We make battery garden tools and sell them through dealers, who keep asking for a robotic lawn mower for small family gardens.
Please design one that works inside a boundary wire and recharges itself at the station we already sell.

1. Volume is 30,000 a year. Factory cost is to stay under €180, without the station.
2. It keeps a 500 m² lawn mown in no more than 12 hours a day, on slopes up to 30%.
3. It belongs to our 20 V class and mows for 1.1 hours on a charge at an average draw of 45 W.
4. The owner sets the cutting height without tools, from 35 to 55 mm or wider, in at least three settings.
5. On at least one side it cuts to within 40 mm of its own outermost edge.
6. It is no larger than 600 x 450 x 260 mm and no heavier than 10 kg. People will pick it up by its bodywork, and that must do no harm.
7. The station gives 20 V and 1.5 A. It needs two level contacts on the mower's right flank, each 27 mm long and 1 mm thick, 81 mm apart along the direction of travel, 143 mm above the ground, with their tips 200 mm from the centre line.
8. It notices a bump from ahead or from the side, and takes one at full speed without damage.
9. It is to meet EN 50636-2-107. The blades stop within 2 seconds of pressing a stop control, lifting or tipping.
10. It lives outdoors from spring to autumn, in sun and rain, to IPX4.
11. Owners change blades, and dealers the battery, with hand tools.
12. We mould plastics and rubber, press sheet metal, machine and assemble. Our suppliers cast, forge, extrude, sinter, cold head, bend tube, wind springs, cut gaskets, build circuit boards and sell motors, bearings and cells.

---

## What the garden asks

I size for the limits: 10 kg, a 30% slope and wet grass.

- **Climbing:** 98 N x (0.29 slope + 0.10 rolling) = 38 N.
- **Wheel shock:** half the weight on one wheel, times three for a drop off a kerb, is about 150 N.
- **Area:** a 180 mm cut at 0.375 m/s covers 243 m² an hour. With 1.4 hours of mowing and about 3.6 of charging per cycle, its slow last part included, 12 hours give some 820 m², or 1.6 times the lawn, before overlap and the way back to the station.

## Layout

| Choice | Taken | Rejected, and why |
|---|---|---|
| Steering | Two driven rear wheels, one free castor | Steered front wheels need another actuator and cannot turn on the spot |
| Cutter | 180 mm circle, 92 mm right of centre | A central circle reaching within 40 mm of the edge would be about 320 mm, and the same 45 W would have to cut 1.8 times the width |
| Bump sensing | Whole outer body floats on rubber | Distance sensors add cost, and a rigid body would still take the knocks |
| Cutting height | Hand dial and cam | A motor needs a bridge and position sensing for a setting changed a few times a season; the €180 aim speaks against it |
| Wheel support | Own axle and bearings | A wheel on the 8 mm gearbox shaft, 57 mm out, gives 150 x 57 / 50 = 170 MPa before the keyway is counted |

A sealed inner chassis holds drives and boards. The body around it is a white shell on a tough skirt.

## Getting up the slope

Wheels are 205 mm over their teeth. The 38 N needs 3.9 N m in all, or 2.0 N m a wheel. Each bought 42 mm brushless gearmotor gives 3 N m at 35 rpm and 5 N m at peak, so one wheel can briefly take the whole climb in a turn.

The axle runs in two 6001 bearings with centres 14 mm apart; the tyre's middle is 18 mm beyond the outer one. That bearing sees 150 x 32 / 14 = 343 N, against a static rating above 2 kN. The 12 mm axle bends at 150 x 18 / 170 = 16 MPa. The keyed gear shaft slides in after the axle is placed, so the gearbox does not carry the wheel.

Flats turn a steel hub moulded into the wheel. The nut clamps steel on steel, so creep in the plastic cannot loosen it.

## Cutting, and lifting the cutter through a sealed floor

A 60 W motor turns the disc directly at 2,800 rpm with 0.2 N m. Three double-edged blades swing on shoulder screws, so they fold back from a stone. The shield travels with the disc. Its rim ends 5 mm below the blades at every height, and 8 mm slots across the front let grass in.

The motor carrier slides on two 8 mm rods in sleeves 39 mm long. With friction of 0.2 they would jam at a lever of 39 / 0.4 = 98 mm; the cam lifts about 39 mm from the rods.

The cam gives 60, 50, 40 and 30 mm over 270°. Its ramps rise 10 mm in 24 mm, about 23°, which is too steep to hold by friction. Each setting therefore has a level rest, and a sprung ball marks it. Lifting about 25 N of cutter and springs takes up to 50 N at the cam once the sleeves' friction is added. That is roughly 0.6 N m, or 15 N at the dial's rim.

A rubber bellows closes the floor round the moving carrier. I estimate its pull at the lowest cut at 3 N. The motor's 6.2 N and the springs' 2.2 N must overcome it.

## Bumps, lifting and stopping

Four bonded rubber buffers, 15 x 25 mm, carry the skirt and let it move 5 mm fore and aft. Magnets on the shell, front and tail, lie over three-axis Hall sensors inside the chassis, so no hole is needed. A full-speed bump carries 0.5 x 10 x 0.38² = 0.7 J. The buffers, at about 10 N/mm, absorb 0.13 J in 5 mm; solid stops on the chassis cover take the rest.

Carried by the shell with one pair of buffers loaded, the rubber sees 98 / (2 x 177) = 0.28 MPa.

The castor's stem drops 8 mm when the nose is lifted, and its magnet leaves a sealed switch after about 4 mm. The stop button works a switch under each end; either one drops the relay that feeds the motors.

## Power from a 20 V station

Five 18650 cells of 3.5 Ah give 5 x 3.6 x 3.5 = 63 Wh, or 1.4 hours at 45 W. Cells of 2.9 Ah would give 1.16 hours when new; that margin of 5% is thin at this discharge rate, and aged ones would fall short. The cells are rated for 10 A. The motors' joint peak is 6.3 + 2 x 1.5 = 9.3 A, and the logic, at up to 7 W, adds about 0.4 A. The 3% left is too thin to rely on, so the main board must limit the motors' joint current; that limit has to be worked out. Full, they stand at 21 V, above the station's 20 V, so the charger must step up as well as down. Its 1.2 A at 21 V is 25 W of the station's 30 W.

## Pieces at 30,000 a year

This volume pays for moulds and press tools. It also lets one moulding carry bosses, seats and sockets.

| Pieces | Material | Process | What it asks |
|---|---|---|---|
| Shell, cover, pod, hump cap, dial, scale ring, stop button, contact holder | ASA, for sunlight | Injection moulding | Leaning walls |
| Skirt, side guard, castor wheel halves | PP, for knocks | Injection moulding | Even walls |
| Tub, carrier, shield, disc, clamp ring, hatch, wheels and backs | PP-GF30 | Injection moulding | Side slides for the tub's drive sockets; drilled carrier sleeves |
| Drive housings, castor fork | PA6-GF30 | Injection moulding | Bearing seats bored afterwards |
| Battery tray, lid | PC-ABS V0 | Injection moulding | Thin ribs |
| Height cam | Acetal | Injection moulding | Ramps open upward |
| Tyres, hub and dial caps | TPE | Injection moulding; tyres over the wheel | Tooth rows split at the parting line |
| Bellows; main seal | EPDM; silicone | Rubber moulding | Folds that strip off a core |
| Flat seals, pads, key film | EPDM, foam, PET | Die cutting | Flat outlines |
| Axles; disc hub | Stainless 303; aluminium 6061 | Turning | A cross hole to end the axle's keyway |
| Castor stem and pin, blade screws, rain studs; wheel hubs | Stainless 304; steel C10C | Cold heading | Upset heads and flanges |
| Motor plates, contacts, blades, heat spreader, cell strips | DX51D, brass, stainless 420, aluminium 5052, nickel silver | Stamping | Constant thickness |
| Springs | Spring steel, stainless 304 | Coiling | Closed ends |
| Boards | FR4 | Etched and machine placed | Screw bosses |

Bought: motors, bearings, bushes, shaft seals, buffers, cells, switches, magnets, guide rods, sealed sockets and screws.

## Cables, assembly and service

1. The drives go into the tub from the sides, then the castor, height cam, cutter, bellows and main board.
2. Leads from the cover have enough slack to plug in with it held 150 mm up. The cutter's cable has a loop for its 30 mm of travel.
3. Thirteen screws close the cover on a seal squeezed from 2.0 to 1.6 mm, with solid stops at each screw.
4. Dial and wheels follow. The finished body is lowered on and screwed from below, and the charging lead is plugged in.
5. Battery, shield, disc and blades go in from underneath.

Blades need a 3 mm hex key. The battery is behind six screws.

## Check against the brief

1. **Volume and cost:** the processes suit 30,000 a year; cost is not costed. Bought parts, moulding and assembly have to be priced to show whether it stays under €180. The hand dial, passive castor and combined mouldings serve it.
2. **Lawn and slope:** area to be tested; the sum gives 1.6 times the lawn a day before overlap. Torque met: 2.0 N m a wheel, of 3 N m rated. Grip is to be tested: with 60% of the weight on the rear wheels, the tyres need about 0.67.
3. **Run time:** to be tested. Nominal capacity gives 1.4 hours with new cells and 1.1 at 80% of capacity, where hardly any margin is left for the discharge rate. Against 2.9 Ah cells this costs a higher price and about a fifth more charging time.
4. **Cutting height:** the cam gives 30 to 60 mm in four settings, without tools. That the cutter always drops to the lowest one, against bellows and sleeve friction, is to be tested.
5. **Edge:** met, about 32 mm on the right, where 40 is allowed.
6. **Size, mass, carrying:** size and mass met, about 542 x 403 x 231 mm and 8.95 kg, against 600 x 450 x 260 mm and 10 kg. Carrying is to be tested: the buffers' stress is low, but the screws and plastic round them are not worked out.
7. **Station:** contacts met as drawn: 27 x 1 mm, 81 mm apart, 143 mm up, with tips 200 mm from the centre line. The 5 W left must cover the charger's losses and the logic, which alone can draw up to 7 W. The charger must therefore lower its current whenever the station's 1.5 A would be exceeded; that control is still to be worked out.
8. **Bumps:** to be tested, from ahead and from the side, since the solid stops take most of a full-speed hit. Their force on skirt and cover has to be worked out, and so has the body's sideways travel, for which no stops are set.
9. **Safety standard and 2-second stop:** not met for lifting; the rest is to be tested. If the tail is raised by the chassis with the castor still down, only the tilt sensor notices. As that must let a 30% slope pass, the shell must reach down over the chassis's tail, so that a hand there lifts the shell and draws its magnet off the tail sensor. Two things have to be worked out for this: a lower edge that keeps fingers off the chassis's rim and corners yet leaves room for the 5 mm of float, and the strength of the shell's tail, which would take the pull some 240 mm behind its last screws. Whether a hand can still raise the tail by the chassis alone is to be tested.
10. **Weather:** to be tested, in rain and sun. The PP of skirt, side guard and wheels must be a UV-stabilised grade, which isn't specified yet. The bellows is the seal I trust least, because it must also stay soft enough for the cutter to drop.
11. **Service:** met, with hand tools: a 3 mm hex key for the blades, a screwdriver for the battery's six screws.
12. **Processes:** met; every made piece in the table uses one that you or your suppliers have.

The model below still has a shell that ends above the chassis's tail. This must change before its release.

design.py (build123d, millimetres) builds the pieces and their assembly, and ends with product, the parts list, where each made piece names the folder of its shop programs. Its other words: bodies: what moves as one, the first standing still; joins: how the copies of a body hold; joints: a tree, each at 0 in the pose drawn; holds_by: the pair that keeps a setting, or hand, or load; lifted: off the floor for this move; stops: copies that meet at the end of a range; followers: pushed along until they touch; rolls: how it runs on the floor; springs: their two ends; cables: drawn only; order: each copy with the way it comes from, and how far; show: about six seconds of the product at work; along: threaded on before the wire is fixed; slings: cloth or cord fast to two bodies; limbs: a latch, tab or flap that bends as part of its piece; yearly: how many are made in a year; spec: the ratings, loads, sizes and flows of such a product; drives: what moves each axis; tools: tool points with their payload. Part 1 of 3:

FILE: design.py
"""Robotic lawn mower: two driven rear wheels, a front castor, an offset three-blade disc and a floating shell.
x points to the tail, y to the mower's right; the origin lies on the ground under the rear axle."""
import math
from functools import cache

from build123d import *


WALL, SHELL_WALL, SKIRT_WALL, CHASSIS_WALL, WHEEL_WALL = 2.5, 3.2, 3.8, 4, 3.8
DRAFT = 1.5
PILOT, CLEAR, BOSS = 2.8, 4.0, 8.0  # for the 3.5 thread-forming screws
PILOT_S, CLEAR_S, BOSS_S = 2.3, 3.2, 6.0  # for the 2.9 ones
CLEAR_M4 = 4.5

# Axes
AXLE_Z = 102.5
CUTTER = (-205, 92)
DIAL_REACH, DIAL_HEADING = 91, -8
DIAL = (CUTTER[0] + DIAL_REACH * math.cos(math.radians(DIAL_HEADING)), CUTTER[1] + DIAL_REACH * math.sin(math.radians(DIAL_HEADING)))
CASTOR_X, TRAIL, CASTOR_R = -383, 16, 32
CUT_HIGH, CUT_STEP, CUT_D = 60, 10, 180
LIFT = 3 * CUT_STEP
FLOAT = 5  # the shell gives so far each way

# Shell. Plan: its side wall at the cheek's foot. Ribs: side crease, ridge and crown of the shoulder, from the left tail round the nose.
SHELL_FOOT, SHELL_LEAN = 67, 4.7
SHELL_PLAN = [(-55, -185), (-130, -186), (-205, -186), (-258, -183), (-303, -172), (-343, -152), (-375, -126), (-402, -95), (-424, -52), (-436, -2),
              (-429, 42), (-410, 88), (-383, 133), (-350, 168), (-305, 187), (-245, 193), (-150, 190), (-55, 186)]
SHELL_TAIL = [(-55, 122.5, 0), (52, 122.5, 40), (96, 70, 8), (96, -70, 8), (52, -122.5, 40), (-55, -122.5, 0)]
SHOULDER = [((125, -180, 135), (125, -86, 166), 4), ((55, -180, 152), (55, -99, 183), 4), ((-30, -179, 163), (-30, -105, 189), 4),
            ((-115, -178, 166), (-112, -108, 191), 4), ((-200, -178, 166), (-195, -110, 192), 4), ((-265, -174, 160), (-255, -110, 190), 4),
            ((-322, -157, 146), (-305, -106, 181), 4), ((-368, -126, 127), (-350, -96, 166), 3), ((-403, -87, 108), (-386, -75, 146), 2),
            ((-425, -44, 100), (-409, -41, 132), 1), ((-433, 0, 99), (-417, 0, 128), 1), ((-425, 44, 104), (-409, 41, 132), 1),
            ((-403, 92, 117), (-386, 76, 146), 2), ((-368, 143, 136), (-350, 98, 166), 3), ((-322, 173, 155), (-305, 108, 181), 4),
            ((-265, 184, 167), (-255, 112, 190), 4), ((-200, 184, 169), (-195, 112, 192), 4), ((-115, 180, 168), (-112, 110, 191), 4),
            ((-30, 179, 163), (-30, 105, 189), 4), ((55, 180, 152), (55, 99, 183), 4), ((125, 180, 135), (125, 86, 166), 4)]
BONNET_Y = (0, 40, 70, 90, 108, 135, 230)
BONNET = {-452: (103, 103, 103, 104, 107, 113, 133), -418: (127, 126, 126, 128, 131, 137, 157), -388: (147, 146, 145, 148, 152, 158, 178),
          -350: (164, 162, 160, 164, 169, 175, 195), -305: (178, 176, 173, 177, 182, 188, 208), -255: (186, 184, 181, 185, 190, 196, 216),
          -190: (188, 186, 184, 188, 192, 198, 218), -115: (181, 181, 183, 188, 192, 198, 218), -55: (172, 172, 173, 182, 191, 199, 219),
          5: (171, 171, 172, 180, 189, 197, 217), 60: (170, 170, 172, 180, 186, 194, 214), 110: (165, 166, 168, 171, 175, 183, 201)}
HEM_LEFT = [(-450, 94, 0), (-405, 95, 12), (-368, 68, 14), (-268, 68, 16), (-213, 146, 26), (-75, 152, 0)]  # lower edges, from the side
HEM_RIGHT = [(-450, 94, 0), (-431, 94, 0), (-400, 106, 60), (-341, 117, 8), (-321, 148, 6), (-280, 161, 60), (-246, 164, 0), (-243, 161, 0), (-75, 161, 0)]
HEM_TAIL = [(-200, 176, 0), (-122, 177, 0), (-94, 173, 10), (-70, 160, 10), (70, 160, 10), (94, 173, 10), (122, 177, 0), (200, 176, 0)]
OPENING = [(-227, -84, 16), (-72, -84, 6), (-66, -74, 6), (36, -74, 8), (49, -62, 8), (49, 62, 8), (36, 74, 8), (-50, 74, 5), (-58, 93, 20), (-79, 113, 20), (-112, 122, 0), (-200, 100, 0), (-238, 60, 0), (-227, 30, 0)]
RAIN_NOTCH = [(110, 10, 0), (110, 70, 0), (73, 60, 5), (73, 21, 5)]
COLLAR_TOP = 203
SHELL_SCREWS = [(-150, -152, 158), (-228, -150, 158), (-384, -46, 124), (-384, 46, 124), (-283, 153, 158), (-140, 165, 158)]
SHELL_PILOTS = (18, 17, 19, 19, 15, 13)

# Skirt: a point of its foot, then (inset, height) of the four creases above it
SKIRT_Z, GUARD_Z, SKID_Z = 48, 35, 24
SKIRT = [((-90, -187), (1, 65), (6, 67), (9.5, 112), (18, 129)), ((-175, -187), (1, 65), (6, 67), (9, 103), (19, 125)),
         ((-250, -186), (1, 65), (6, 67), (9, 94), (19, 121)), ((-302, -175), (1, 65), (6.5, 67), (9, 89), (18, 115)),
         ((-344, -155), (1, 65), (6.5, 67), (9, 86), (15, 108)), ((-377, -128), (1, 65), (6.5, 67), (9, 84), (13, 102)),
         ((-404, -97), (1, 64), (7, 68), (8.5, 83), (11, 97)), ((-428, -53), (1, 63), (7, 68), (8.5, 82), (10, 95)),
         ((-439.5, -2), (1, 63), (7, 69), (8.5, 82), (10, 95)), ((-433, 44), (1.5, 72), (6, 79), (8.5, 88), (11, 97)),
         ((-413, 94), (2, 86), (5, 92), (10, 99), (15, 104)), ((-387, 143), (2, 97), (5, 103), (13, 108), (21, 112)),
         ((-352, 186), (2, 102), (5, 108), (17, 113), (30, 118)), ((-305, 208), (2, 104), (5, 110), (20, 117), (35, 123)),
         ((-245, 212), (2, 104), (5, 110), (20, 119), (36, 127)), ((-150, 212), (2, 104), (5, 110), (20, 119), (36, 128)),
         ((-50, 211.5), (2, 100), (5, 106), (20, 116), (36, 128))]
LID_Z = 158
LID = [(-450, 90, 0), (-400, 104, 0), (-348, 138.5, 0), (-238, LID_Z, 0), (-30, LID_Z, 0)]  # the skirt's top flange
LID_WINDOW = [(20, -130, 0), (20, 130, 0), (-118, 130, 0), (-146, 158, 8), (-259, 158, 8), (-349.6, 62, 8), (-349.6, 22, 4), (-404, 22, 20), (-404, -22, 20),
              (-349.6, -22, 4), (-349.6, -62, 8), (-293, -122, 8), (-106, -122, 0), (-106, -130, 0)]  # its front edge takes a bump to the cover
NOSE_LIP = [(-408, -26, 24), (-372, -26, 0), (-372, 26, 0), (-408, 26, 24)]  # stiffens the skirt where the castor's tube passes
ARCH = [(118, 99), (135, 121), (200, 126)]  # wheel arch: y and radius
ARCH_EDGE, ARCH_END = 116, -3
ARCH_SIDE = [(123.5, 20, 0), (189.3, 20, 0), (186, 112, 200), (172, 196, 60), (137, 224, 0), (125.5, 232, 0)]
WING_TOP = [(-470, 190, 0), (-135, 190, 0), (-118, 126, 0), (-74, 107, 10), (-58, 86, 10), (-55, 10, 0)]
WING = [(-460, -200, 0), (-117, -200, 0), (-117, 150, 0), (-52, 150, 0), (-52, 190, 0), (-70, 220, 0), (-460, 220, 0)]
GUARD = [(-450, 5, 0), (-178, 5, 0), (-180, 62, 6), (-212, 94, 6), (-345, 94, 80), (-405, 80, 60), (-450, 52, 0)]
GUARD_END = 24
GUARD_SCREWS = [(-232, 200.5, 86), (-305, 196.5, 86), (-372, 145.5, 80), (-410, 70, 62)]
GUARD_PILOTS, GUARD_TURNS = (24, 24, 23, 30), (0, 14, 56, 68)
COMB_Y = range(32, 190, 17)
MOUNTS = [(-124, -134), (-125, 150), (-332, -105), (-330, 108)]
MOUNT_D, MOUNT_H, MOUNT_PLATE, MOUNT_HOLE = 15, 25, 1.5, 4  # bonded rubber buffers, and the depth of their M4 holes
MOUNT_Z, MOUNT_WASHER = LID_Z - SKIRT_WALL - MOUNT_H, (4.3, 12, 1)

# Charging contacts
HOLDER_X, HOLDER_Y, NOSE_Y = (-269, -142), 181, 193
CONTACT_X, CONTACT_Z, CONTACT_T, CONTACT_W, CONTACT_TIP = (-247, -166), 143, 1, 27, 200
CONTACT_TAB = NOSE_Y - 10  # the face that the contact's tab is screwed to
CONTACT_R, TAB_W, TAB_L, TAB_ROOT, TAB_HOLE = 3, 8, 8.7, 3, 5.5
HOLDER_SCREWS, FLANGE_H = [(-226, 166), (-186, 166)], 2

# Chassis
SEAM, FLOOR, WELL, DECK = 130, 76, 112, 164
SEAL_GAP, FLANGE_T, TUB_INSET = 1.6, 4, 11.5
CHASSIS = [(98, -74, 14), (98, 74, 14), (62, 116, 45), (-76, 116, 20), (-95, 124, 20), (-121, 124, 12), (-150, 152, 20), (-255, 152, 20), (-345, 60, 20), (-345, -60, 20), (-290, -116, 20), (62, -116, 45)]
SEAM_SCREWS = [(91.5, -45, 21), (91.5, 60, 21), (53, -107.7, 27), (53, 107.7, 27), (-62, -109.5, 27), (-62, 109.5, 27), (-165, -109.5, 27), (-262, -109.5, 27),
               (-338.5, -38, 15), (-338.5, 38, 15), (-165, 145.5, 27), (-243, 145.5, 27), (-292, 104.9, 26)]  # x, y, depth of the pilot
TUB_RIBS = [(-44, -96, -44, 96), (-72, 0, -72, 96), (-240, -96, -240, -4), (-280, -96, -280, 22), (-298, -30, -227, -30), (-305, -64, -227, -64)]
POT, POT_R, POT_Z = (55, -80), 24, 52
FINS_Y = (-33, 4, 42, 80)
HUMP_TOP, HUMP_R, CAP_R = 204, 50.5, 56.4
POINTER = [(36, -4), (43, 0), (36, 4)]  # engraved in the cap; the dial is read against it
APRON_X, APRON_Z, APRON_T = 60, 120, 1.5  # the cover overlaps the seam at the tail
TAIL_DECK, TAIL_RAMP = 157, (52, 62)
FIELDS, FIELD_PITCH, FIELD_W, FIELD_Z = 9, 15, 13.6, 133  # sunk frames across the tail; they run out at the top
O_SEAT, O_DEPTH = 6.4, 0.78  # for the 4 x 1 O-rings round screws that pass a sealed wall
CAP_SCREWS = [(-235, 92), (-198, 122), (-204, 62)]
BARREL_Z, BARREL_R, BARREL_BANDS = 150, 35, (12, 26, 41, 56, 70)
RAIN_STUDS, RAIN_STUD = [(84, 45), (84, 52)], (2.5, 4.2, 8, 2.2)  # shank, head, length, height of the head
RAIN_DISH, RAIN_STEP = [(84, 46, 19, 32, 7), (84, 48.5, 11, 18, 4)], 0.6
RAIN_Z = TAIL_DECK - len(RAIN_DISH) * RAIN_STEP
MAGNET, TAIL_MAGNET, MAGNET_SIZE = (-272, -20, DECK + 2), (73, -10, TAIL_DECK + 3), (10, 4)  # on the shell, each over a Hall sensor
CHARGE_SOCKET, LIFT_SOCKET, NICHE = (-278, 80), (-316, -34), (-324, -38, 44, 50, 6)  # both face down, behind the shield and in a niche
VENT, USB = (POT[0] + 10, POT[1] + 3), (POT[0] - 7.5, POT[1] - 2.5)

# Display pod and stop button
POD = [(-215, -75, 20), (-79, -75, 20), (-79, 13, 20), (-215, 13, 20)]
POD_TOP, POD_SEAL = 201, 1.6
POD_SCREWS, POD_SEAT = [(x, y) for x in (-202, -92) for y in (-60, -2)], 176
FILM, FILM_T, WINDOW = (-168.5, -31, 69, 66, 9), 0.3, (-176, -31)  # the film is 0.175, on a layer of adhesive that also holds it to the keys
KEYS = [(-149, y) for y in (-52, -38, -24, -10)]
KEY_ROOT, KEY_TIP, KEY_W, KEY_T, KEY_SWITCH, KEY_GAP = -139, -150.5, 6, 1, 5, 0.35  # a springy tab under the film for each key
KEY_FREE = 5  # the film spans so far beyond the tabs' tips, and flexes there
STOP, STOP_SIZE, STOP_TOP, STOP_TRAVEL = (-109, -31), (42, 76, 17), 211, 3
STOP_FLOOR, STOP_POSTS, STOP_PEGS = 191.5, (-20, 20), (-30, 30)  # a peg and a switch under each end of the button
SWITCH, SWITCH_H, SWITCH_PIN, SWITCH_LEGS = (13.3, 5.3), 6.5, -2.5, (-4.1, 0, 4.1)
SWITCHES = [(STOP[0], STOP[1] + y) for y in STOP_PEGS]
PLUNGER_H, PLUNGER_TRAVEL, PLUNGER_GAP = 3.5, 3.3, 0.4  # it trips at 0.8, so after 1.2 of the button's 3
WIPER, WIPER_T, WIPER_HOLES = (20, 70, 8), 1, [*((y, 3.5) for y in STOP_PEGS), *((y, 5.7) for y in STOP_POSTS)]  # the stop seal: y and size of its holes

# Boards: middle, length, width, underside, screws. All
BOARD_T, BOARD_PILOT = 1.6, 7
MAIN_BOARD = ((-17, 0), 130, 150, 135, [(x, y) for x in (-56, 30) for y in (-68, 68)])
DISPLAY_BOARD = ((-168, -31), 58, 56, 189.3, [(x, y) for x in (-192, -159) for y in (-54.5, -7.5)])
SENSOR_BOARD = ((-275, -20), 34, 100, 155, [(-275, -52), (-275, 12)])
TAIL_BOARD = ((75, -4), 26, 48, 147, [(75, -22), (75, 2)])
PLUGS = {"battery": (-68, -50), "charge": (-73, -39), "lift": (-76, -29), "stop": (-76, -20), "display": (-76, -7), "sensor": (-76, 11), "cutter": (-68, 38),  # these face forward
         "usb": (40, -52), "left": (40, -24), "right": (40, 24), "tail": (40, 52)}  # these face up
BRIDGES = {"left": (17, -24), "right": (17, 24), "cutter": (-51, 48)}
SPREADER, SPREADER_Z, SPREADER_T, POST_HOLE = (-11, 0, 110, 156, 6), 128, 3, 7.8
RADIO, AERIAL_NOTCH = (5, 61), (23, 16, 7, 3)  # the spreader stays clear of the radio's aerial: so far ahead of the module's middle, behind it and inboard; corner radius
DISPLAY_PLUG, SENSOR_PLUG, TAIL_PLUG, RAIN_PLUG = (-163, -31), (-263, -34), (70, 14), (82, 14)

# Drive wheels
TYRE_Y, TYRE_W, TEETH = 158, 40, 24
FACE_R, RIM_R, TYRE_R = 82.5, 86.5, 92.5
SPOKE_ANGLE = 186.5
DRAINS, DRAIN_W, DRAIN_R = 6, 4, 80  # notches in the rim of the wheel's back let water out
HUB_TOP = 23.5
HUB_Z, HUB_WELL, HUB_FLATS = (-3, 7, 10), 36, 9  # the steel hub's foot, the floor of its socket and its top
HUB_D, HUB_SOCKET, HUB_HOLE = 18, (12.1, HUB_FLATS + 0.1, 2), 8.4  # the socket takes the axle's flats
HUB_FLANGE, HUB_SKIN = (30, 2, 6), 2  # a hexagon and its levels; plastic over each face

# Wheel drives, measured along the axle from the middle. All
GEAR_FACE, GEAR_PCD, PLATE_T, PAD_Y, PAD_SEAL = 101, 35, 2, 118, 0.8
DRIVE_SCREWS = [(x, z) for x in (-41, 41) for z in (-19, 19)]
TUNNEL, PAD = (68.6, 46.4, 5), (95, 54, 4)
PLATE_SCREWS = [(-27.5, 0), (27.5, 0)]
SEAT_PRESS = 0.06  # bearing seats are bored so much under size
AXLE_SEAT_R = (28 - SEAT_PRESS) / 2  # for the 6001 bearings
AXLE_D, AXLE_BEARINGS, AXLE_SEAL, AXLE_END = 12, (122, 136), 146, 180
KEY, KEYWAY_W, KEYWAY_R, CHIP_HOLE = (3, 12, 5.2), 3.02, 5.4, (118.5, 4)  # the gear shaft's DIN 6885 key: width, length, reach; the keyway runs out in a cross hole

# Cutter and height mechanism, at the highest cut. All
CUP_Z, CUP_TOP, CUP_R, MOTOR_Z, MOTOR_PCD = 82, 180, 31, 93, 36
RODS, ROD_Z, ROD_L, SLEEVE_Z, SLEEVE_H = [(34, -31), (34, 31)], 114.5, 85, 154, 39
ROD_ROOM, CAM_PLAY = 1.7, 0.8  # end play under the cover; a rod may be 0.75 too long
SLEEVE_BORE, MOTOR_FLOOR = 8.2, 3.2  # the sleeves run greased
SHIELD_Z, SHIELD_R, SHIELD_SCREW_R = 78, 97, 23.5
SHIELD_FOOT, COMB_SLOT, COMB_ANGLES = CUT_HIGH - 5, (8, 10), range(-64, 65, 8)  # slots across its front let the grass in, and no finger
CUTTER_SHAFT = (22, 12, 10)  # length, start of the flat, depth of the M4 hole in its end
RING_R, RING_ANGLES, RING_SQUEEZE = 50, [60 * k - DIAL_HEADING for k in range(6)], 0.4  # each flange of the bellows is so much thicker than its gap
BELLOWS_R, BELLOWS_WALL = (33.2, 34.6, 43), 1  # outside, at the folds' roots, the necks and the crests
FOLDS, FOLD_Z, FOLD_PITCH, FOLD_LEAN, FOLD_R = 5, 84.2, 5.4, 0.2, 0.5  # the first flank's middle; each flank's ends lie so far off level; inside radius
HUB_FACE, HUB_PCD, DISC_R, DISC_Z = 69, 28, 76, 61.5
BLADE_R, BLADE_L, BLADE_W, BLADE_T, BLADE_HOLE = 66, 34.5, 18, 0.6, 6.2
CAM_Z, CAM_BOSS, CAM_R, CAM_TURN, RAMP_TOP, NOSE_R = 128, 196, 20, 270, 168, 4
CAM_REST, CAM_SHAFT = 8, (13, 9)  # degrees of level rest each side of a click; diameter and flats in the dial
DETENT_R, DETENT_HOLE = 13, 4.8
DIAL_Z, DIAL_R, DIAL_TOP = 205.5, 42.5, 229.5

CASTOR_W, FORK_GAP, FORK_W, CROWN_Z, FORK_TOP = 36, 38.6, 46, 68, 82
BUSH, BUSH_PRESS = (8, 10, 10, 15, 1), 0.1  # bore, outside, length, flange and its thickness
CASTOR_BUSHES = (FORK_TOP + BUSH[4], 112)  # the faces that their flanges lie on
CASTOR_DROP, STEM_D, STEM_TOP, STEM_MAGNET = 8, 7.95, 128.5, (5, 3)  # lifted, the mower lets its castor drop away from the lift sensor
LIFT_SENSOR, LIFT_SCREWS = (CASTOR_X + 9.3, 28.6, 19, 6.4), [(CASTOR_X + 9.3 + x, 11.5) for x in (-8, 8)]  # middle, length, width, height
BAY, BAY_SIZE, BAY_TOP = (-152, -56), (146, 73), FLOOR + 29.5
HATCH, HATCH_FRAME = (172, 94, 8), (152.4, 78.4, 5)
HATCH_SCREWS = [(BAY[0] + x, BAY[1] + side * y) for x, y in ((-80, 30), (0, 43), (80, 30)) for side in (-1, 1)]
HATCH_SEAL, HATCH_FOAM, PACK_X, BAY_SOCKET = 2, 3, BAY[0] - 22, (BAY[0] + 48, BAY[1] + 6)
CELL_D, CELL_L, CELL_PITCH, PACK, PACK_WALL, PACK_H = 18.6, 65, 19, (100, 71), 1.8, 27
CELL_X = [k * CELL_PITCH for k in range(-2, 3)]
CELL_Z = PACK_WALL + CELL_D / 2
CELL_BOARD = ((0, 0), 88, CELL_L, PACK_WALL + CELL_D + 0.2, [(-38, 0), (38, 8)])
CELL_TAPS = [(CELL_X[0], -1), *[(CELL_X[k] + CELL_PITCH / 2, (1, -1)[k % 2]) for k in range(4)], (CELL_X[-1], 1)]  # x and side of each strip, from minus to plus
PACK_LEAD, LEAD_PITCH, PACK_Z, PACK_PAD = (40, -12), 5, FLOOR - 0.7, (80, 20, 2)
SOCKET_HOLE, SOCKET_OUT, PLUG_H, PLUG_L = 11, 2.5, 9, 12


def tan(degrees):
    return math.tan(math.radians(degrees))


def polar(r, degrees, about=(0, 0)):
    return about[0] + r * math.cos(math.radians(degrees)), about[1] + r * math.sin(math.radians(degrees))


def outline(corners, inset=0.0, plane=Plane.XY):
    """A closed wire through corners (x, y, radius), drawn in by inset."""
    spots = [Vector(*c[:2]) for c in corners]
    hand = math.copysign(1, sum(a.cross(b).Z for a, b in zip(spots, spots[1:] + spots[:1])))
    runs = []
    for i, p in enumerate(spots):
        u, v = (p - spots[i - 1]).normalized(), (spots[(i + 1) % len(spots)] - p).normalized()
        m, n = (Vector(-w.Y, w.X) * hand for w in (u, v))
        p, turn = p + (m + n) * (inset / (1 + m.dot(n))), math.atan2(u.cross(v).Z, u.dot(v))
        radius = corners[i][2] if len(corners[i]) > 2 else 0
        if radius:
            radius = max(radius - inset * hand * math.copysign(1, turn), 0.3)
            back, sag = radius * abs(math.tan(turn / 2)), radius / math.cos(turn / 2) - radius
            runs.append([p - u * back, p + (v - u).normalized() * sag, p + v * back])
        else:
            runs.append([p])
    edges = []
    for run, after in zip(runs, runs[1:] + runs[:1]):
        if len(run) == 3:
            edges.append(Edge.make_three_point_arc(*map(plane.from_local_coords, run)))
        edges.append(Edge.make_line(plane.from_local_coords(run[-1]), plane.from_local_coords(after[0])))
    return Wire(edges)


def oblong(x, y, length, width, radius=0):
    return [(x + i * length / 2, y + j * width / 2, radius) for i, j in ((-1, -1), (1, -1), (1, 1), (-1, 1))]


def stack(corners, levels, plane=Plane.XY):
    """A ruled solid through the outline at levels (height, inset)."""
    return Solid.make_loft([outline(corners, inset, plane.offset(z)) for z, inset in levels], ruled=True)


def block(corners, z0, z1, inset=0.0, draft=DRAFT, plane=Plane.XY):
    """A drafted extrusion that narrows from z0 toward z1."""
    if not draft:
        return Solid.extrude(Face(outline(corners, inset, plane.offset(z0))), plane.z_dir * (z1 - z0))
    return stack(corners, [(z0, inset), (z1, inset + abs(z1 - z0) * tan(draft))], plane)


def across(corners, y0, y1, inset=0.0):
    """A side view (x, z), extruded along y."""
    return block(corners, -y0, -y1, inset, 0, Plane.XZ)


def along(corners, x0, x1, inset=0.0):
    """An end view (y, z), extruded along x."""
    return block(corners, x0, x1, inset, 0, Plane.YZ)


def under(line, floor=0):
    """Closes a line of corners down to the floor."""
    return list(line) + [(line[-1][0], floor, 0), (line[0][0], floor, 0)]


def turned(profile, at=(0, 0)):
    """A half section (radius, z, corner radius), revolved about an upright axis."""
    return Solid.revolve(Face(outline(profile, 0, Plane.XZ)), 360, Axis.Z).translate((*at[:2], 0))


def peg(at, d, z0, z1, draft=0.6):
    """An upright boss or core pin, d across at z0 and narrowing toward z1."""
    return turned([(0, z0), (d / 2, z0), (d / 2 - abs(z1 - z0) * tan(draft), z1), (0, z1)], at)


def boss(at, tip, root, depth, d=BOSS, pilot=PILOT):
    """A screw boss with its pilot hole, drafted from the root to the tip."""
    way = math.copysign(1, root - tip)
    return turned([(pilot / 2, tip), (d / 2, tip), (d / 2 + abs(root - tip) * tan(0.6), root), (0, root), (0, tip + way * depth), (pilot / 2 - depth * tan(0.55), tip + way * depth)], at)


def oval(a, ra, b, rb, z):
    """The wire round two circles."""
    heading = math.degrees(math.atan2(b[1] - a[1], b[0] - a[0]))
    spread = math.degrees(math.acos((ra - rb) / math.dist(a, b)))
    p = [(*polar(r, heading + t, c), z) for r, t, c in ((ra, spread, a), (ra, 180, a), (ra, -spread, a), (rb, -spread, b), (rb, 0, b), (rb, spread, b))]
    return Wire([Edge.make_three_point_arc(*p[:3]), Edge.make_line(p[2], p[3]), Edge.make_three_point_arc(*p[3:]), Edge.make_line(p[5], p[0])])


def inward(plan):
    """Unit vectors into a plan line that runs from the left tail round the nose."""
    line = Edge.make_spline(plan, parameters=paces(plan))
    return [Vector(t.Y, -t.X) for t in (line.tangent_at(Vector(*p)) for p in plan)]


def paces(points):
    return [sum(math.dist(a, b) for a, b in zip(points[:i], points[1:i + 1])) for i in range(len(points))]


def band(line, thickness):
    """The outline of a wall of even thickness, on the left of a line of points."""
    spots, other = [Vector(*p) for p in line], []
    normals = [Vector(a.Y - b.Y, b.X - a.X).normalized() for a, b in zip(spots, spots[1:])]
    for p, m, n in zip(spots, normals[:1] + normals, normals + normals[-1:]):
        other.append(tuple(p + (m + n) * (thickness / (1 + m.dot(n))))[:2])
    return list(line) + other[::-1]


def at_cutter(x, y):
    """A point given from the spindle, with x toward the dial."""
    return polar(math.hypot(x, y), DIAL_HEADING + math.degrees(math.atan2(y, x)), CUTTER)


def flipped(shape):
    return shape.mirror(Plane.XZ)


# ---------------------------------------------------------------- floating shell
def shell_wall(inset):
    """The leaning side wall, as a solid."""
    wires = []
    for z in (50, 215):
        front = [Vector(*p, z) + n * (inset + (z - SHELL_FOOT) * tan(SHELL_LEAN)) for p, n in zip(SHELL_PLAN, inward(SHELL_PLAN))]
        lean = (z - 180) * tan(2)
        corners = [(x - (0 if r else 1.5 * lean), y, r) for x, y, r in SHELL_TAIL]
        tail = outline(corners, inset + lean, Plane.XY.offset(z)).edges().sort_by(Axis.X)[1:]
        ends = Wire(tail).vertices().sort_by(Axis.X)[:2].sort_by(Axis.Y)
        wires.append(Wire([Edge.make_spline(front, parameters=paces(SHELL_PLAN)), Edge.make_line(front[-1], ends[1]), *tail, Edge.make_line(ends[0], front[0])]))
    return Solid.make_loft(wires, ruled=True)


def over_shoulder(inset):
    """All above the crowned band between the side crease and the ridge."""
    creases, rails = [rib[0] for rib in SHOULDER], []
    for t in (-0.3, 0.45, 1.2):
        points = []
        for (crease, ridge, crown), way in zip(SHOULDER, inward([c[:2] for c in creases])):
            chord = Vector(ridge) - Vector(crease)
            lift = chord.cross(Vector(0, 0, 1).cross(way)).normalized()
            points.append(Vector(crease) + chord * t + lift * (4 * crown * t * (1 - t) - inset))
        rails.append(Wire(Edge.make_spline(points, parameters=paces(creases))))
    return Solid.extrude(Shell.make_loft(rails).face(), (0, 0, 200))


def over_bonnet(inset):
    """All above the bonnet and the trough that runs on to the tail."""
    ys, xs, rails = [-y for y in BONNET_Y[:0:-1]] + list(BONNET_Y), list(BONNET), []
    for i, x in enumerate(xs):
        a, b = xs[max(i - 1, 0)], xs[min(i + 1, len(xs) - 1)]
        drop = inset * math.hypot(1, (BONNET[b][0] - BONNET[a][0]) / (b - a))
        rails.append(Wire(Edge.make_spline([(x, y, z - drop) for y, z in zip(ys, BONNET[x][:0:-1] + BONNET[x])], parameters=ys)))
    return Solid.extrude(Shell.make_loft(rails).face(), (0, 0, 200))


def collar(inset):
    """The white collar that rises round the motor hump and the dial's tower."""
    foot = oval((CUTTER[0] + 1, CUTTER[1] + 10), 73 - inset, (DIAL[0] - 4, DIAL[1]), 57 - inset, 160)
    return Solid.make_loft([foot, oval(CUTTER, 58.5 - inset, DIAL, 50 - inset, 207 + inset / 4)], ruled=True)


def arch(inset, first=ARCH[0][0]):
    """The wheel arch on the right, as a solid."""
    wires = []
    for y, r in [(first, ARCH[0][1] + (first - ARCH[0][0]) * (ARCH[1][1] - ARCH[0][1]) / (ARCH[1][0] - ARCH[0][0]))] + ARCH[1:]:
        r -= inset * (1 if y > ARCH[0][0] + 10 else 1.5)
        a, b, c = ((x, y, z) for x, z in (polar(r, t, (0, AXLE_Z)) for t in (178, 130, 82)))
        rest = [c, (c[0], y, 10), (a[0] - (a[2] - 10) * tan(2), y, 10), a]
        wires.append(Wire([Edge.make_three_point_arc(a, b, c), *(Edge.make_line(p, q) for p, q in zip(rest, rest[1:]))]))
    return Solid.make_loft(wires, ruled=True)


def eyebrow(inset):
    """The swelling at each end of the ribbed barrel."""
    profile = [(0, 68 - inset), (BARREL_R + 3 - inset, 68 - inset), (BARREL_R + 3 - inset, 84 - inset / 2, 12 - inset), (BARREL_R - 9 - inset, 104), (0, 104)]
    return turned(profile).rotate(Axis.Z, 90).rotate(Axis.X, -90).translate((0, 0, BARREL_Z)) & block(oblong(0, 90, 100, 80), 163 - inset, 200, draft=0)


def shell_form(inset):
    form = shell_wall(inset) - over_shoulder(inset) - over_bonnet(inset)
    return form + collar(inset) + eyebrow(inset) + flipped(eyebrow(inset))


@cache
def make_shell():
    (d, high), z = MAGNET_SIZE, MAGNET[2]
    keeper = turned([(d / 2, z), (7, z), (7.4, 195), (0, 195), (0, z + 14), (3.7, z + 14), (4, z + high), (d / 2, z + high)], MAGNET)  # holds the magnet
    room = shell_form(SHELL_WALL).cut(keeper, peg(TAIL_MAGNET, 14, TAIL_MAGNET[2] - 1, 175, -1), *(boss(p, p[2], 200, depth) for p, depth in zip(SHELL_SCREWS, SHELL_PILOTS)))
    outside = shell_form(0)
    with BuildPart() as shell:
        add(outside - room)
        add(across([(-280, COLLAR_TOP), (-150, COLLAR_TOP), (-72, 193), (-50, 193), (-50, 215), (-280, 215)], 20, 160), mode=Mode.SUBTRACT)
        add(block(OPENING, 215, 161, inset=-1, draft=1), mode=Mode.SUBTRACT)
        add(along([(10, 188), (44, 188), (76, 204), (76, 215), (10, 215)], -280, -200), mode=Mode.SUBTRACT)
        add(block(RAIN_NOTCH, 185, 150, draft=1), mode=Mode.SUBTRACT)
        add(across(under(HEM_LEFT), -220, 0), mode=Mode.SUBTRACT)
        add(across(under(HEM_RIGHT), 0, 220).cut(*(peg(p, BOSS + 1, p[2] - 1, COLLAR_TOP, 0) for p in SHELL_SCREWS[4:])), mode=Mode.SUBTRACT)  # two bosses reach below the hem, to the skirt
        add(along(under(HEM_TAIL), -75, 120), mode=Mode.SUBTRACT)
        add([arch(-1.2, 123.2), flipped(arch(-1.2, 123.2))], mode=Mode.SUBTRACT)
        add(peg(TAIL_MAGNET, d, TAIL_MAGNET[2] - 1, TAIL_MAGNET[2] + high, 0), mode=Mode.SUBTRACT)
    return shell.part


@cache
def skirt_form(inset):
    plan, wires = [row[0] for row in SKIRT], []
    for k in range(6):
        points = []
        for (foot, *creases), way in zip(SKIRT, inward(plan)):
            line = [(-0.6, 15), *creases, (creases[-1][0] + 3, 175)]
            back, z = line[k]
            if 0 < k < 5:
                m, n = (Vector(b[1] - a[1], a[0] - b[0]).normalized() for a, b in (line[k - 1:k + 1], line[k:k + 2]))
                shift = (m + n) * (inset / (1 + m.dot(n)))
                back, z = back + shift.X, z + shift.Y
            else:
                back += inset
            points.append(Vector(*foot, z) + way * back)
        rest = [points[-1], Vector(-30 + inset, 160, points[-1].Z), Vector(-30 + inset, -160, points[0].Z), points[0]]
        wires.append(Wire([Edge.make_spline(points, parameters=paces(plan)), *(Edge.make_line(p, q) for p, q in zip(rest, rest[1:]))]))
    return Solid.make_loft(wires, ruled=True)


def guard_room(gap):
    return across(GUARD, GUARD_END - gap, 230, -gap)


@cache
def make_skirt():
    forms = []
    for inset in (0, SKIRT_WALL):
        form = skirt_form(inset) & across(under(LID), -230, 230, inset)
        wing = block(WING, 12 - inset, 180, inset, 1) & across(WING_TOP + [(-55, 0, 0), (-470, 0, 0)], -230, 230, inset)
        form = form & wing.fuse(across([(-150, 5), (-100, 5), (-100, 110), (-108, 170), (-150, 170)], -200, 181))
        r, top = MOUNT_D / 2 + 7 - inset, LID_Z - inset
        towers = [turned([(0, top), (r, top, 5 - inset), (r + 2, 100 - inset), (0, 100 - inset)], p) for p in MOUNTS[2:]]
        form += towers + [peg(p, 17 - 2 * inset, p[2] - inset, 100 - inset, -2) for p in SHELL_SCREWS[2:5]]
        fender = arch(inset) & along(ARCH_SIDE, -140, ARCH_END + inset, inset)
        fender -= block(oblong(inset, 160, 132, 120), 0, 100 - inset, draft=0)
        skid = stack([(-133, 190, 0), (-59, 190, 0), (-59, 199, 0), (-68, 214.5, 0), (-129, 212.6, 0)], [(20 - inset, inset), (31, inset + 0.3), (44, inset + 6)])
        forms.append(form + fender + flipped(fender) + skid)
    outside, room = forms
    sockets = [peg(p, BOSS_S, LID_Z + 1, LID_Z - 11) for p in HOLDER_SCREWS]
    room = room.cut(block(NOSE_LIP, 130, 88, draft=0.6), *sockets, *(boss(p, p[2], 135, depth, 7) for p, depth in zip(GUARD_SCREWS, GUARD_PILOTS)))
    wheel_room = [(-ARCH_EDGE - 2, 0, 0), (-ARCH_EDGE, AXLE_Z + ARCH_EDGE, ARCH_EDGE - 1), (20, AXLE_Z + ARCH_EDGE, 0), (20, 0, 0)]
    with BuildPart() as skirt:
        add(outside - room)
        add(block(LID_WINDOW, 168, 0, draft=-0.6), mode=Mode.SUBTRACT)
        add([across(wheel_room, -200, -136), across(wheel_room, 136, 200) & along([(130, 0), (189.2, 0), (186.7, 230), (130, 230)], -130, 30)], mode=Mode.SUBTRACT)
        add(block(oblong(-230, -100, 480, 200 + 2 * GUARD_END), 0, SKIRT_Z, draft=0), mode=Mode.SUBTRACT)
        add(across(under([(-200, GUARD_Z, 0), (-127, GUARD_Z, 4), (-114, SKID_Z, 4), (20, SKID_Z, 0)]), 100, 230), mode=Mode.SUBTRACT)
        add(guard_room(0.3).cut(*(peg(p, BOSS + 1, p[2] - 1, 100, 0) for p in GUARD_SCREWS)), mode=Mode.SUBTRACT)
        add(block(oblong(-248, 183.5, 46, 15.6, 2), 108, 150, draft=-0.6), mode=Mode.SUBTRACT)
        add([block(oblong(x, 173, 16, 9), 132, 165, draft=-0.6) for x in CONTACT_X], mode=Mode.SUBTRACT)  # ways for the charging leads
        add([peg(p, CLEAR, p[2] + 1, p[2] - 4, 0) for p in SHELL_SCREWS] + [peg(p, CLEAR_M4, LID_Z + 1, LID_Z - 4, 0) for p in MOUNTS], mode=Mode.SUBTRACT)
        add([peg(p, PILOT_S, LID_Z, LID_Z - 9) for p in HOLDER_SCREWS], mode=Mode.SUBTRACT)
    return skirt.part


@cache
def make_side_guard():
    wall = Edge.make_spline([row[0] for row in SKIRT], parameters=paces([row[0] for row in SKIRT]))
    teeth = []
    for y in COMB_Y:
        x = min(v.X for v in wall.intersect(Plane.XZ.offset(-y)))
        tooth = across([(max(x - 7, -439), GUARD_Z - 2), (x + 6, GUARD_Z - 2), (x + 6, 92), (x + 5, 92), (x - 1.5, 78 if y > 120 else 40 + y / 3.2)], y - 5, y + 5)
        teeth.append(tooth & block(oblong(x, y, 40, 3), GUARD_Z - 5, 95, draft=0.6))
    seats = [Pos(p) * Rot(0, 0, turn) for p, turn in zip(GUARD_SCREWS, GUARD_TURNS)]
    lug = block([(-5, -5, 4.5), (5, -5, 4.5), (5, 11), (-5, 11)], 0, -3, draft=2)
    over_lug = block(oblong(0, 0, 11, 17), 0, 40, draft=-1)
    with BuildPart() as guard:
        add(skirt_form(0).fuse(*teeth) - skirt_form(SKIRT_WALL).cut(*(seat * lug for seat in seats)))
        add([seat * over_lug for seat in seats], mode=Mode.SUBTRACT)
        add(guard_room(0), mode=Mode.INTERSECT)
        add(block(oblong(-300, 120, 320, 240), 0, GUARD_Z, draft=0), mode=Mode.SUBTRACT)
        add([peg(p, CLEAR, p[2] + 1, p[2] - 4, 0) for p in GUARD_SCREWS], mode=Mode.SUBTRACT)
    return guard.part


def facing_right(shape):
    """Turns a shape drawn as a side view (x, z), and grown along -z, into place."""
    return shape.rotate(Axis.X, 90)


@cache
def make_contact_holder():
    (x0, x1), top, back = HOLDER_X, LID_Z + FLANGE_H, 176.5
    plate = [(x0, top - 3.5, 5), (x0, 128.5, 3), (-214, 130, 0), (x1, 130.5, 9), (x1, top + 0.08, 9), (-240, top + 0.08, 0)]
    forms = []
    for inset in (0, FLANGE_H + 0.16):
        form = block(plate, -back + inset, -HOLDER_Y + inset, inset, 3, Plane.XZ)
        form += stack(oblong(-248, 128, 43, 22, 8), [(-back + inset, inset), (-186 + inset / 2, inset + 0.6), (-190 + inset, inset + 3.5)], Plane.XZ)
        form += [stack(oblong(x, CONTACT_Z, 37, 23, 10), [(-HOLDER_Y + 3, inset), (-NOSE_Y + 3, inset + 0.6), (-NOSE_Y + inset, inset * 0.6 + 3)], Plane.XZ) for x in CONTACT_X]
        forms.append(form)
    with BuildPart() as holder:
        add(forms[0] - forms[1].cut(*(facing_right(boss((x, CONTACT_Z - TAB_HOLE), -CONTACT_TAB, -NOSE_Y, 7.5, 5.4, PILOT_S)) for x in CONTACT_X)))
        add(block(oblong(-206, LID_Z + FLANGE_H / 2, 54, FLANGE_H), -back, -161, -0.08, 0.52, Plane.XZ))  # flange that lies on the skirt
        add([block(oblong(x, y - 4, CLEAR_S, 8 + CLEAR_S, 1.5), LID_Z - 1, top + 1, draft=0) for x, y in HOLDER_SCREWS], mode=Mode.SUBTRACT)
        add([across(oblong(x, CONTACT_Z + 0.5, CONTACT_W + 0.4, CONTACT_T + 0.3), NOSE_Y - 4, NOSE_Y + 1) for x in CONTACT_X], mode=Mode.SUBTRACT)
    return holder.part


@cache
def make_contact():
    """A blade along +y from its tab, which hangs down behind y = 0."""
    t, reach = CONTACT_T, CONTACT_TIP - CONTACT_TAB
    with BuildPart() as contact:
        add(along([(reach, 0), (reach, t), (-t, t, 2 * t), (-t, -TAB_L), (0, -TAB_L), (0, 0, t)], -CONTACT_W / 2, CONTACT_W / 2))
        add(block(oblong(0, reach - 15, CONTACT_W, 30, CONTACT_R), -10, 2, draft=0), mode=Mode.INTERSECT)
        add([across([(side * 20, -10), (side * 20, -TAB_ROOT), (side * TAB_W / 2, -TAB_ROOT, 1), (side * TAB_W / 2, -10)], -2, 1) for side in (-1, 1)], mode=Mode.SUBTRACT)
        with Locations(Location((0, 0, -TAB_HOLE), (90, 0, 0))):
            Cylinder(CLEAR_S / 2, 4, mode=Mode.SUBTRACT)
    return contact.part


# ---------------------------------------------------------------- chassis
def axle_plane(side):
    """Across the rear axle, looking out on that side."""
    return Plane((0, 0, AXLE_Z), (1, 0, 0), (0, side, 0))


def socket_cores(side):
    """What a side slide forms in the tub: the drive's tunnel, the pockets beside it and four pilot holes.."""
    cores = [block(oblong(0, 0, *TUNNEL), PAD_Y, 97, draft=0.6)]
    cores += [block(oblong(x, 0, 8.4, 31.6, 1), PAD_Y, 103.5, draft=1) for x in (-41, 41)]
    cores += [peg(p, PILOT, PAD_Y, 103.5) for p in DRIVE_SCREWS] + [peg((i * x, j * 22.5), 3.4, PAD_Y, 103.5) for x in (37.2, 44.6) for i in (-1, 1) for j in (-1, 1)]
    return [axle_plane(side) * core for core in cores]


def tub_form(inset):
    deep = block(CHASSIS, SEAM - 1 + inset, FLOOR + inset, TUB_INSET + inset) & across([(-360, 60), (30, 60), (64, 97, 10), (66, 140), (-360, 140)], -160, 160, inset)
    pot = turned([(0, POT_Z + inset), (POT_R - 2 - inset, POT_Z + inset, 6 - inset), (POT_R - inset, SEAM - 1 + inset), (0, SEAM - 1 + inset)], POT)
    recess = turned([(0, 70), (SHIELD_R + 4.5 + inset, 70), (SHIELD_R + 3.5 + inset, WELL + inset, 3 + inset), (0, WELL + inset)], CUTTER)
    bay = block(oblong(*BAY, *BAY_SIZE, 4), FLOOR - 1, BAY_TOP + inset, -inset - 0.6, 1)
    niche = block(oblong(*NICHE), FLOOR - 1, WELL + inset, -inset, 1)
    return deep + pot - recess - bay - niche

@cache
def tub_blank():
    """The tub as its two mould halves form it."""
    floor, under_flange = WELL + CHASSIS_WALL, SEAM - FLANGE_T
    flange = block(CHASSIS, SEAM, SEAM - 10) - block(CHASSIS, under_flange, SEAM - 11, 2.4, -1)
    ears = [Solid.make_loft([oval(p, 10, (p[0] + dx, p[1] + dy), 13, z) for z in (MOUNT_Z - SKIRT_WALL, SEAM)]) - block(CHASSIS, 120, 135, 1, 0) for p, (dx, dy) in zip(MOUNTS, ((0, 18), (-11, -12), (16, 16), (16, -16)))]
    sockets = [across([(-48.4, SEAM), (-47.5, FLOOR - 1), (47.5, FLOOR - 1), (48.4, SEAM)], side * 101.5, side * PAD_Y) for side in (-1, 1)]
    fins = [block(oblong(25, y, 80, 3), 100, 55, draft=0.6) & across([(-8, 78), (46, 60), (58, 60, 3), (63, 99), (20, 99)], y - 3, y + 3) for y in FINS_Y]
    (low, high), seat, deep = CASTOR_BUSHES, (BUSH[1] - BUSH_PRESS) / 2, BUSH[2] - BUSH[4]
    tube = turned([(0, low), (9, low), (9.3, high - 5.5), (12.3, high - 1.5), (12.6, SEAM), (0, SEAM)], (CASTOR_X, 0))
    bore = [(0, low), (seat + 0.4, low), (seat, low + 0.4), (seat, low + deep), (seat - 0.5, low + deep), (seat - 0.35, high - deep), (seat, high - deep), (seat, high - 0.4),
            (seat + 0.4, high), (8.2, high), (8.5, SEAM), (0, SEAM)]
    arm = [block(oblong(CASTOR_X + 20, 0, 40, 24), under_flange, SEAM, draft=0), *(peg(p, BOSS_S + 1, SEAM, SEAM - 10) for p in LIFT_SCREWS)]
    arm += [block(oblong(CASTOR_X + 27, y, 50, 3), SEAM, 95, draft=0.6) for y in (-6.5, 6.5)]
    posts = [boss(p, MAIN_BOARD[3], FLOOR + 1, 9, 7, PILOT_S) for p in MAIN_BOARD[4]]
    posts += [peg(p, 11, FLOOR + 1, SPREADER_Z) for p in MAIN_BOARD[4]]
    posts += [peg(at_cutter(*p), 14, WELL + 1, SLEEVE_Z - LIFT - 1) for p in RODS]
    posts += [peg(at_cutter(*polar(RING_R, a)), BOSS_S + 0.4, WELL + 1, WELL + 10) for a in RING_ANGLES]
    posts += [peg(p, BOSS, FLOOR + 1, FLOOR + 13) for p in HATCH_SCREWS]
    pivot = turned([(0, WELL + 1), (8.6, WELL + 1), (8.4, CAM_Z), (6.35, CAM_Z), (6.25, CAM_Z + 8), (5.8, CAM_Z + 8.6), (4, CAM_Z + 8.6), (3.9, CAM_Z), (0, CAM_Z)], DIAL)
    detent = at_cutter(DIAL_REACH - DETENT_R, 0)
    ribs = [block(oblong((x0 + x1) / 2, (y0 + y1) / 2, x1 - x0 + 2.8, y1 - y0 + 2.8), FLOOR + 1, FLOOR + 20, draft=0.6) for x0, y0, x1, y1 in TUB_RIBS]
    room = tub_form(CHASSIS_WALL).cut(*ribs)
    with BuildPart() as tub:
        add([flange, tub_form(0), tube, *ears, *sockets, *fins, *arm])
        add(room, mode=Mode.SUBTRACT)
        add([*posts, pivot, peg(detent, 10, WELL + 1, CAM_Z - 0.7)])
        add([peg(p, 6.4, SEAM, SEAM + SEAL_GAP, 0) for p in SEAM_SCREWS])  # they limit the seal's squeeze
        add([peg(p, CLEAR, SEAM + 2, under_flange - 0.5, 0) for p in SEAM_SCREWS] + [peg(p, CLEAR_M4, SEAM, under_flange - 1, 0) for p in MOUNTS], mode=Mode.SUBTRACT)
        add([peg(p, MOUNT_D + 0.2, SEAM + 1, MOUNT_Z, 0) for p in MOUNTS], mode=Mode.SUBTRACT)
        add([turned(bore, (CASTOR_X, 0)), *(peg(p, PILOT_S, SEAM, SEAM - 8) for p in LIFT_SCREWS)], mode=Mode.SUBTRACT)
        add([peg(p, SOCKET_HOLE, WELL - 1, floor + 1, 0) for p in (CHARGE_SOCKET, LIFT_SOCKET)], mode=Mode.SUBTRACT)
        add(peg(CUTTER, 2 * CUP_R + 6, WELL - 1, floor + 1, 0), mode=Mode.SUBTRACT)
        add([turned([(0, ROD_Z), (3.98, ROD_Z), (3.98, SLEEVE_Z - LIFT - 1.5), (4.4, SLEEVE_Z - LIFT - 1), (0, SLEEVE_Z - LIFT - 1)], at_cutter(*p)) for p in RODS], mode=Mode.SUBTRACT)
        add([peg(detent, 6.3, CAM_Z, floor), peg(DIAL, 12.4, WELL - 1, CAM_Z - 3)], mode=Mode.SUBTRACT)
        add([peg(at_cutter(*polar(RING_R, a)), PILOT_S, WELL, WELL + 8) for a in RING_ANGLES] + [peg(p, PILOT, FLOOR, FLOOR + 11) for p in HATCH_SCREWS], mode=Mode.SUBTRACT)
        add([peg(p, 4.6, FLOOR - 1, MAIN_BOARD[3] - 11) for p in MAIN_BOARD[4]], mode=Mode.SUBTRACT)
        add([peg(VENT, 12, POT_Z - 1, POT_Z + 4, 0), peg(USB, 16, POT_Z - 1, POT_Z + 4, 0), peg(BAY_SOCKET, SOCKET_HOLE, BAY_TOP - 1, BAY_TOP + 4, 0)], mode=Mode.SUBTRACT)
    return tub.part


@cache
def make_tub():
    with BuildPart() as tub:
        add(tub_blank())
        add(socket_cores(-1) + socket_cores(1), mode=Mode.SUBTRACT)
    return tub.part


@cache
def make_main_seal():
    """Drawn 0.4 thicker than its gap.."""
    z0, z1 = SEAM - 0.2, SEAM + SEAL_GAP + 0.2
    with BuildPart() as seal:
        add(block(CHASSIS, z0, z1, 0.3, 0) - block(CHASSIS, z0, z1, 4, 0))
        add([peg(p, 10.4, z0, z1, 0) for p in SEAM_SCREWS])
        add([peg(p, 6.5, z0, z1, 0) for p in SEAM_SCREWS], mode=Mode.SUBTRACT)
    return seal.part


def barrel(inset):
    r, profile = BARREL_R - inset, []
    for a, b in zip(BARREL_BANDS, BARREL_BANDS[1:]):
        profile += [(r - 2.2, a + 1), (r, a + 2.2), (r, b - 2.2), (r - 2.2, b - 1)]
    if inset:
        profile = [(r - 1, BARREL_BANDS[0] + inset + 1), (r - 1, BARREL_BANDS[-1] - inset - 1)]
    half = [(r - 17, BARREL_BANDS[0] + inset - 1), *profile, (r - 22, BARREL_BANDS[-1] - inset + 1), (0, BARREL_BANDS[-1] - inset + 1)]
    whole = turned([(a, -b) for a, b in half[::-1]] + half).rotate(Axis.Z, 90).rotate(Axis.X, -90).translate((0, 0, BARREL_Z))
    return whole & block(oblong(0, 0, 100, 160), DECK - 2 - inset, 200, draft=0)


def cover_form(inset):
    form = stack(CHASSIS, [(SEAM + SEAL_GAP - inset, inset), (156 - inset * 0.3, inset + 0.7), (178, inset * 1.17 + 14)])
    form = form & across(under([(-352, 148, 0), (-290, DECK, 30), (-100, DECK, 0), (-72, 174, 0), (39, 174, 20), (81, TAIL_DECK, 0), (101, TAIL_DECK, 0)], 100), -160, 160, inset)
    trough = along([(-112, 182), (-64, 155), (64, 155), (112, 182), (112, 190), (-112, 190)], -110, 110, -inset)
    form -= trough & across([(-120, DECK), (TAIL_RAMP[0], DECK), (TAIL_RAMP[1], TAIL_DECK), (120, TAIL_DECK), (120, 200), (-120, 200)], -130, 130, -inset)
    hump = Solid.make_loft([oval(CUTTER, r + HUMP_R - inset, DIAL, r + 38 - inset, z) for r, z in ((1.6, 156 - inset), (0, HUMP_TOP - inset))], ruled=True)
    tower = Solid.make_loft([Wire.make_circle(r - inset, Plane((*c, z))) for c, r, z in (((-111, 70), 53.1, 154 - inset), (DIAL, DIAL_R, HUMP_TOP - inset))], ruled=True)
    return form + hump + peg((CUTTER[0] + 5, CUTTER[1] - 5), 2 * (HUMP_R + 1 - inset), 160 - inset, HUMP_TOP - inset) + tower + barrel(inset) + [peg(p, 13.4 - 1.4 * inset, DECK - 1 - inset, POD_SEAT - 0.75 * inset, 1) for p in POD_SCREWS]


@cache
def make_cover():
    roof = HUMP_TOP - CHASSIS_WALL
    inside = [boss(p, SEAM + SEAL_GAP, 180, p[2], 8.5) for p in SEAM_SCREWS]
    inside += [boss(p, board[3], deck, BOARD_PILOT, BOSS_S, PILOT_S) for board, deck in ((SENSOR_BOARD, DECK), (TAIL_BOARD, TAIL_DECK)) for p in board[4]]
    inside.append(block(oblong(*RAIN_DISH[1]), TAIL_DECK, RAIN_Z - CHASSIS_WALL))
    inside += [turned([(4.7, SLEEVE_Z + SLEEVE_H + 1), (6.5, SLEEVE_Z + SLEEVE_H + 1), (6.8, HUMP_TOP), (0, HUMP_TOP), (0, SLEEVE_Z + SLEEVE_H + 5.7)], at_cutter(*p)) for p in RODS]
    inside.append(peg(DIAL, 22.4, HUMP_TOP, CAM_BOSS))
    switches = [(x + SWITCH_PIN, y) for x, y in SWITCHES]
    with BuildPart() as cover:
        add(cover_form(0))
        apron = stack(CHASSIS, [(APRON_Z, -APRON_T - 0.4), (SEAM + SEAL_GAP, -APRON_T - 0.25), (TAIL_DECK - 2, 0.9)]) - block(CHASSIS, SEAM + SEAL_GAP, APRON_Z - 1, -0.25, -0.7)
        add(apron & block(oblong(APRON_X + 50, 0, 100, 260), APRON_Z - 1, TAIL_DECK, draft=1))
        add([block(oblong(CHASSIS[0][0] + 2.2, FIELD_PITCH * (k - FIELDS // 2), 4, FIELD_W), FIELD_Z, TAIL_DECK, draft=-0.6) for k in range(FIELDS)], mode=Mode.SUBTRACT)
        add([block(oblong(*step), TAIL_DECK - k * RAIN_STEP, TAIL_DECK + 0.5, draft=-30) for k, step in enumerate(RAIN_DISH, 1)], mode=Mode.SUBTRACT)
        add(cover_form(CHASSIS_WALL).cut(*inside), mode=Mode.SUBTRACT)
        add([peg(p, PILOT_S, TAIL_BOARD[3], TAIL_BOARD[3] + BOARD_PILOT, 0.55) for p in TAIL_BOARD[4]], mode=Mode.SUBTRACT)  # these pilots run on into the deck
        add(block(oblong(MAGNET[0] - 7.1 - FLOAT - 2, MAGNET[1], 4, 16), DECK - 1, DECK + 6))  # stops the shell going forward
        add(block(POD, DECK - 1, DECK + 3, 3.15, 1) - block(POD, DECK - 1, DECK + 4, 5.6, -1))  # a lip inside the pod's seal
        add([block(oblong(*p, *SWITCH), DECK, DECK + 4.5, -2, 1) - block(oblong(*p, *SWITCH), DECK, DECK + 5, -0.1, -0.6) for p in switches])  # the stop switches' seats
        add([peg(at_cutter(*p), 8.14, ROD_Z + ROD_L + ROD_ROOM, SLEEVE_Z + SLEEVE_H, -0.6) for p in RODS], mode=Mode.SUBTRACT)
        add(turned([(0, 190), (7.6, 190), (7.6, CAM_BOSS), (7.2, CAM_BOSS + 0.4), (7.2, roof), (8.65, roof), (8.65, HUMP_TOP + 1), (0, HUMP_TOP + 1)], DIAL), mode=Mode.SUBTRACT)
        add([peg(p, CLEAR_S, HUMP_TOP + 1, roof - 1, 0) for p in CAP_SCREWS] + [peg(p, CLEAR, POD_SEAT + 1, POD_SEAT - 4, 0) for p in POD_SCREWS], mode=Mode.SUBTRACT)
        add([*(block(oblong(*p, 11, 3), DECK - 4, DECK + 1, draft=0) for p in switches), peg(DISPLAY_PLUG, 19, DECK + 1, DECK - 4, 0)], mode=Mode.SUBTRACT)
        add([peg(p, O_SEAT, HUMP_TOP + 1, HUMP_TOP - O_DEPTH, 0) for p in CAP_SCREWS], mode=Mode.SUBTRACT)
        add([peg(p, 2.44, RAIN_Z + 1, 150, 0) for p in RAIN_STUDS], mode=Mode.SUBTRACT)
    return cover.part


@cache
def make_hump_cap():
    dome = lambda i: turned([(0, HUMP_TOP - i), (CAP_R - i, HUMP_TOP - i), (CAP_R - i - 0.06, HUMP_TOP + 3.3 - i / 2, 1.5 - i / 2), (CAP_R - i - 3, HUMP_TOP + 7 - i, 5 - i), (26, HUMP_TOP + 11.5 - i, 230), (0, HUMP_TOP + 11.5 - i)], CUTTER)
    with BuildPart() as cap:
        add(dome(0) - dome(2.2).cut(*(boss(p, HUMP_TOP, HUMP_TOP + 14, 7.7, O_SEAT + 1.4, PILOT_S) for p in CAP_SCREWS)))
        add(peg(DIAL, 2 * DIAL_R + 2, HUMP_TOP - 1, HUMP_TOP + 14, -2), mode=Mode.SUBTRACT)
        add(block([at_cutter(*p) for p in POINTER], HUMP_TOP, HUMP_TOP + 14, draft=0) - dome(0).translate((0, 0, -0.4)), mode=Mode.SUBTRACT)
    return cap.part


@cache
def make_rain_stud():
    d, head, length, high = RAIN_STUD
    with BuildPart() as stud:
        add(turned([(0, -length), (d / 2 - 0.35, -length), (d / 2, 0.5 - length), (d / 2, 0), (head / 2, 0), (head / 2, high, 0.8), (0, high)]))
    return stud.part


@cache
def make_pod():
    foot, roof = DECK + POD_SEAL, POD_TOP - WALL
    well = oblong(*STOP, *STOP_SIZE)
    room = stack(POD, [(DECK - 1, WALL), (POD_TOP - 5, WALL + 1.2), (roof, WALL + 3.2)]) - block(well, POD_TOP, STOP_FLOOR - WALL, -2.9, 1) - block(oblong(STOP[0], STOP[1], 24, 90), POD_TOP, STOP_FLOOR - WALL, draft=1)
    inside = [boss(p, POD_SEAT, POD_TOP, 22 if p[0] < WINDOW[0] else 13, 7) for p in POD_SCREWS] + [boss(p, DISPLAY_BOARD[3] + BOARD_T, POD_TOP, 7.6, BOSS_S, PILOT_S) for p in DISPLAY_BOARD[4]]
    inside += [peg(p, 8.6, STOP_FLOOR, DECK + SWITCH_H) for p in SWITCHES]
    with BuildPart() as pod:
        add(stack(POD, [(foot, 0), (POD_TOP - 4, 1.2), (POD_TOP, 4.4)]))
        add(room.cut(*inside), mode=Mode.SUBTRACT)
        add(block(well, STOP_FLOOR, POD_TOP + 1, -0.4, -1), mode=Mode.SUBTRACT)
        add(block(oblong(STOP[0] + 5, POD[0][1], 4, 20), STOP_FLOOR, POD_TOP + 1, draft=-2), mode=Mode.SUBTRACT)  # drains the button's well
        add([peg((STOP[0], STOP[1] + y), 6.7, STOP_FLOOR - WALL - 1, POD_TOP, -0.6) for y in STOP_POSTS] + [peg(p, 4.1, DECK, STOP_FLOOR + 1, -0.55) for p in SWITCHES], mode=Mode.SUBTRACT)
        add(block(oblong(*FILM), POD_TOP - FILM_T, POD_TOP + 1, -0.2, 0), mode=Mode.SUBTRACT)
        add(block(oblong(*WINDOW, 20, 38, 1), roof - 1, POD_TOP, draft=0), mode=Mode.SUBTRACT)
        middle, length, top = (KEY_ROOT + KEY_TIP) / 2, KEY_ROOT - KEY_TIP, POD_TOP - FILM_T
        add(block(oblong(middle - KEY_FREE / 2, FILM[1], length + KEY_FREE, KEYS[-1][1] - KEYS[0][1] + 2 * KEY_W), roof - 1, POD_TOP, draft=0), mode=Mode.SUBTRACT)
        add([block(oblong(middle, y, length, KEY_W), top - KEY_T, top, draft=0) for _, y in KEYS])
        add([peg(p, 2.4, top - KEY_T, DISPLAY_BOARD[3] + BOARD_T + KEY_SWITCH + KEY_GAP) for p in KEYS])
    return pod.part


@cache
def make_pod_seal():
    with BuildPart() as seal:
        add(block(POD, DECK - 0.2, DECK + POD_SEAL + 0.2, -0.2, 0) - block(POD, DECK - 1, DECK + 3, 3, 0))
    return seal.part


@cache
def make_key_film():
    with BuildPart() as film:
        with BuildSketch():
            RectangleRounded(*FILM[2:])
        extrude(amount=FILM_T)
    return film.part


@cache
def make_stop_button():
    form, rim = oblong(0, 0, *STOP_SIZE), STOP_FLOOR + STOP_TRAVEL
    inside = [boss((0, y), STOP_FLOOR - WALL, STOP_TOP, 17, 6.2, PILOT_S) for y in STOP_POSTS] + [peg((0, y), 4.3, STOP_TOP, DECK + SWITCH_H + PLUNGER_H + PLUNGER_GAP, 0.55) for y in STOP_PEGS]
    with BuildPart() as button:
        add(stack(form, [(rim, 0), (STOP_TOP - 4, 0.4), (STOP_TOP - 1, 2.2), (STOP_TOP, 4.5)]))
        add(stack(form, [(rim - 1, 2), (STOP_TOP - 5, 2.4), (STOP_TOP - 2.2, 4.4)]), mode=Mode.SUBTRACT)
        add([post & block(form, 100, STOP_TOP - 1, draft=0) for post in inside])
    return button.part


@cache
def make_stop_seal():
    """A wiper sheet on the floor of the button's well."""
    with BuildPart() as seal:
        with BuildSketch():
            RectangleRounded(*WIPER)
            for y, d in WIPER_HOLES:
                with Locations((0, y)):
                    Circle(d / 2, mode=Mode.SUBTRACT)
        extrude(amount=WIPER_T)
    return seal.part
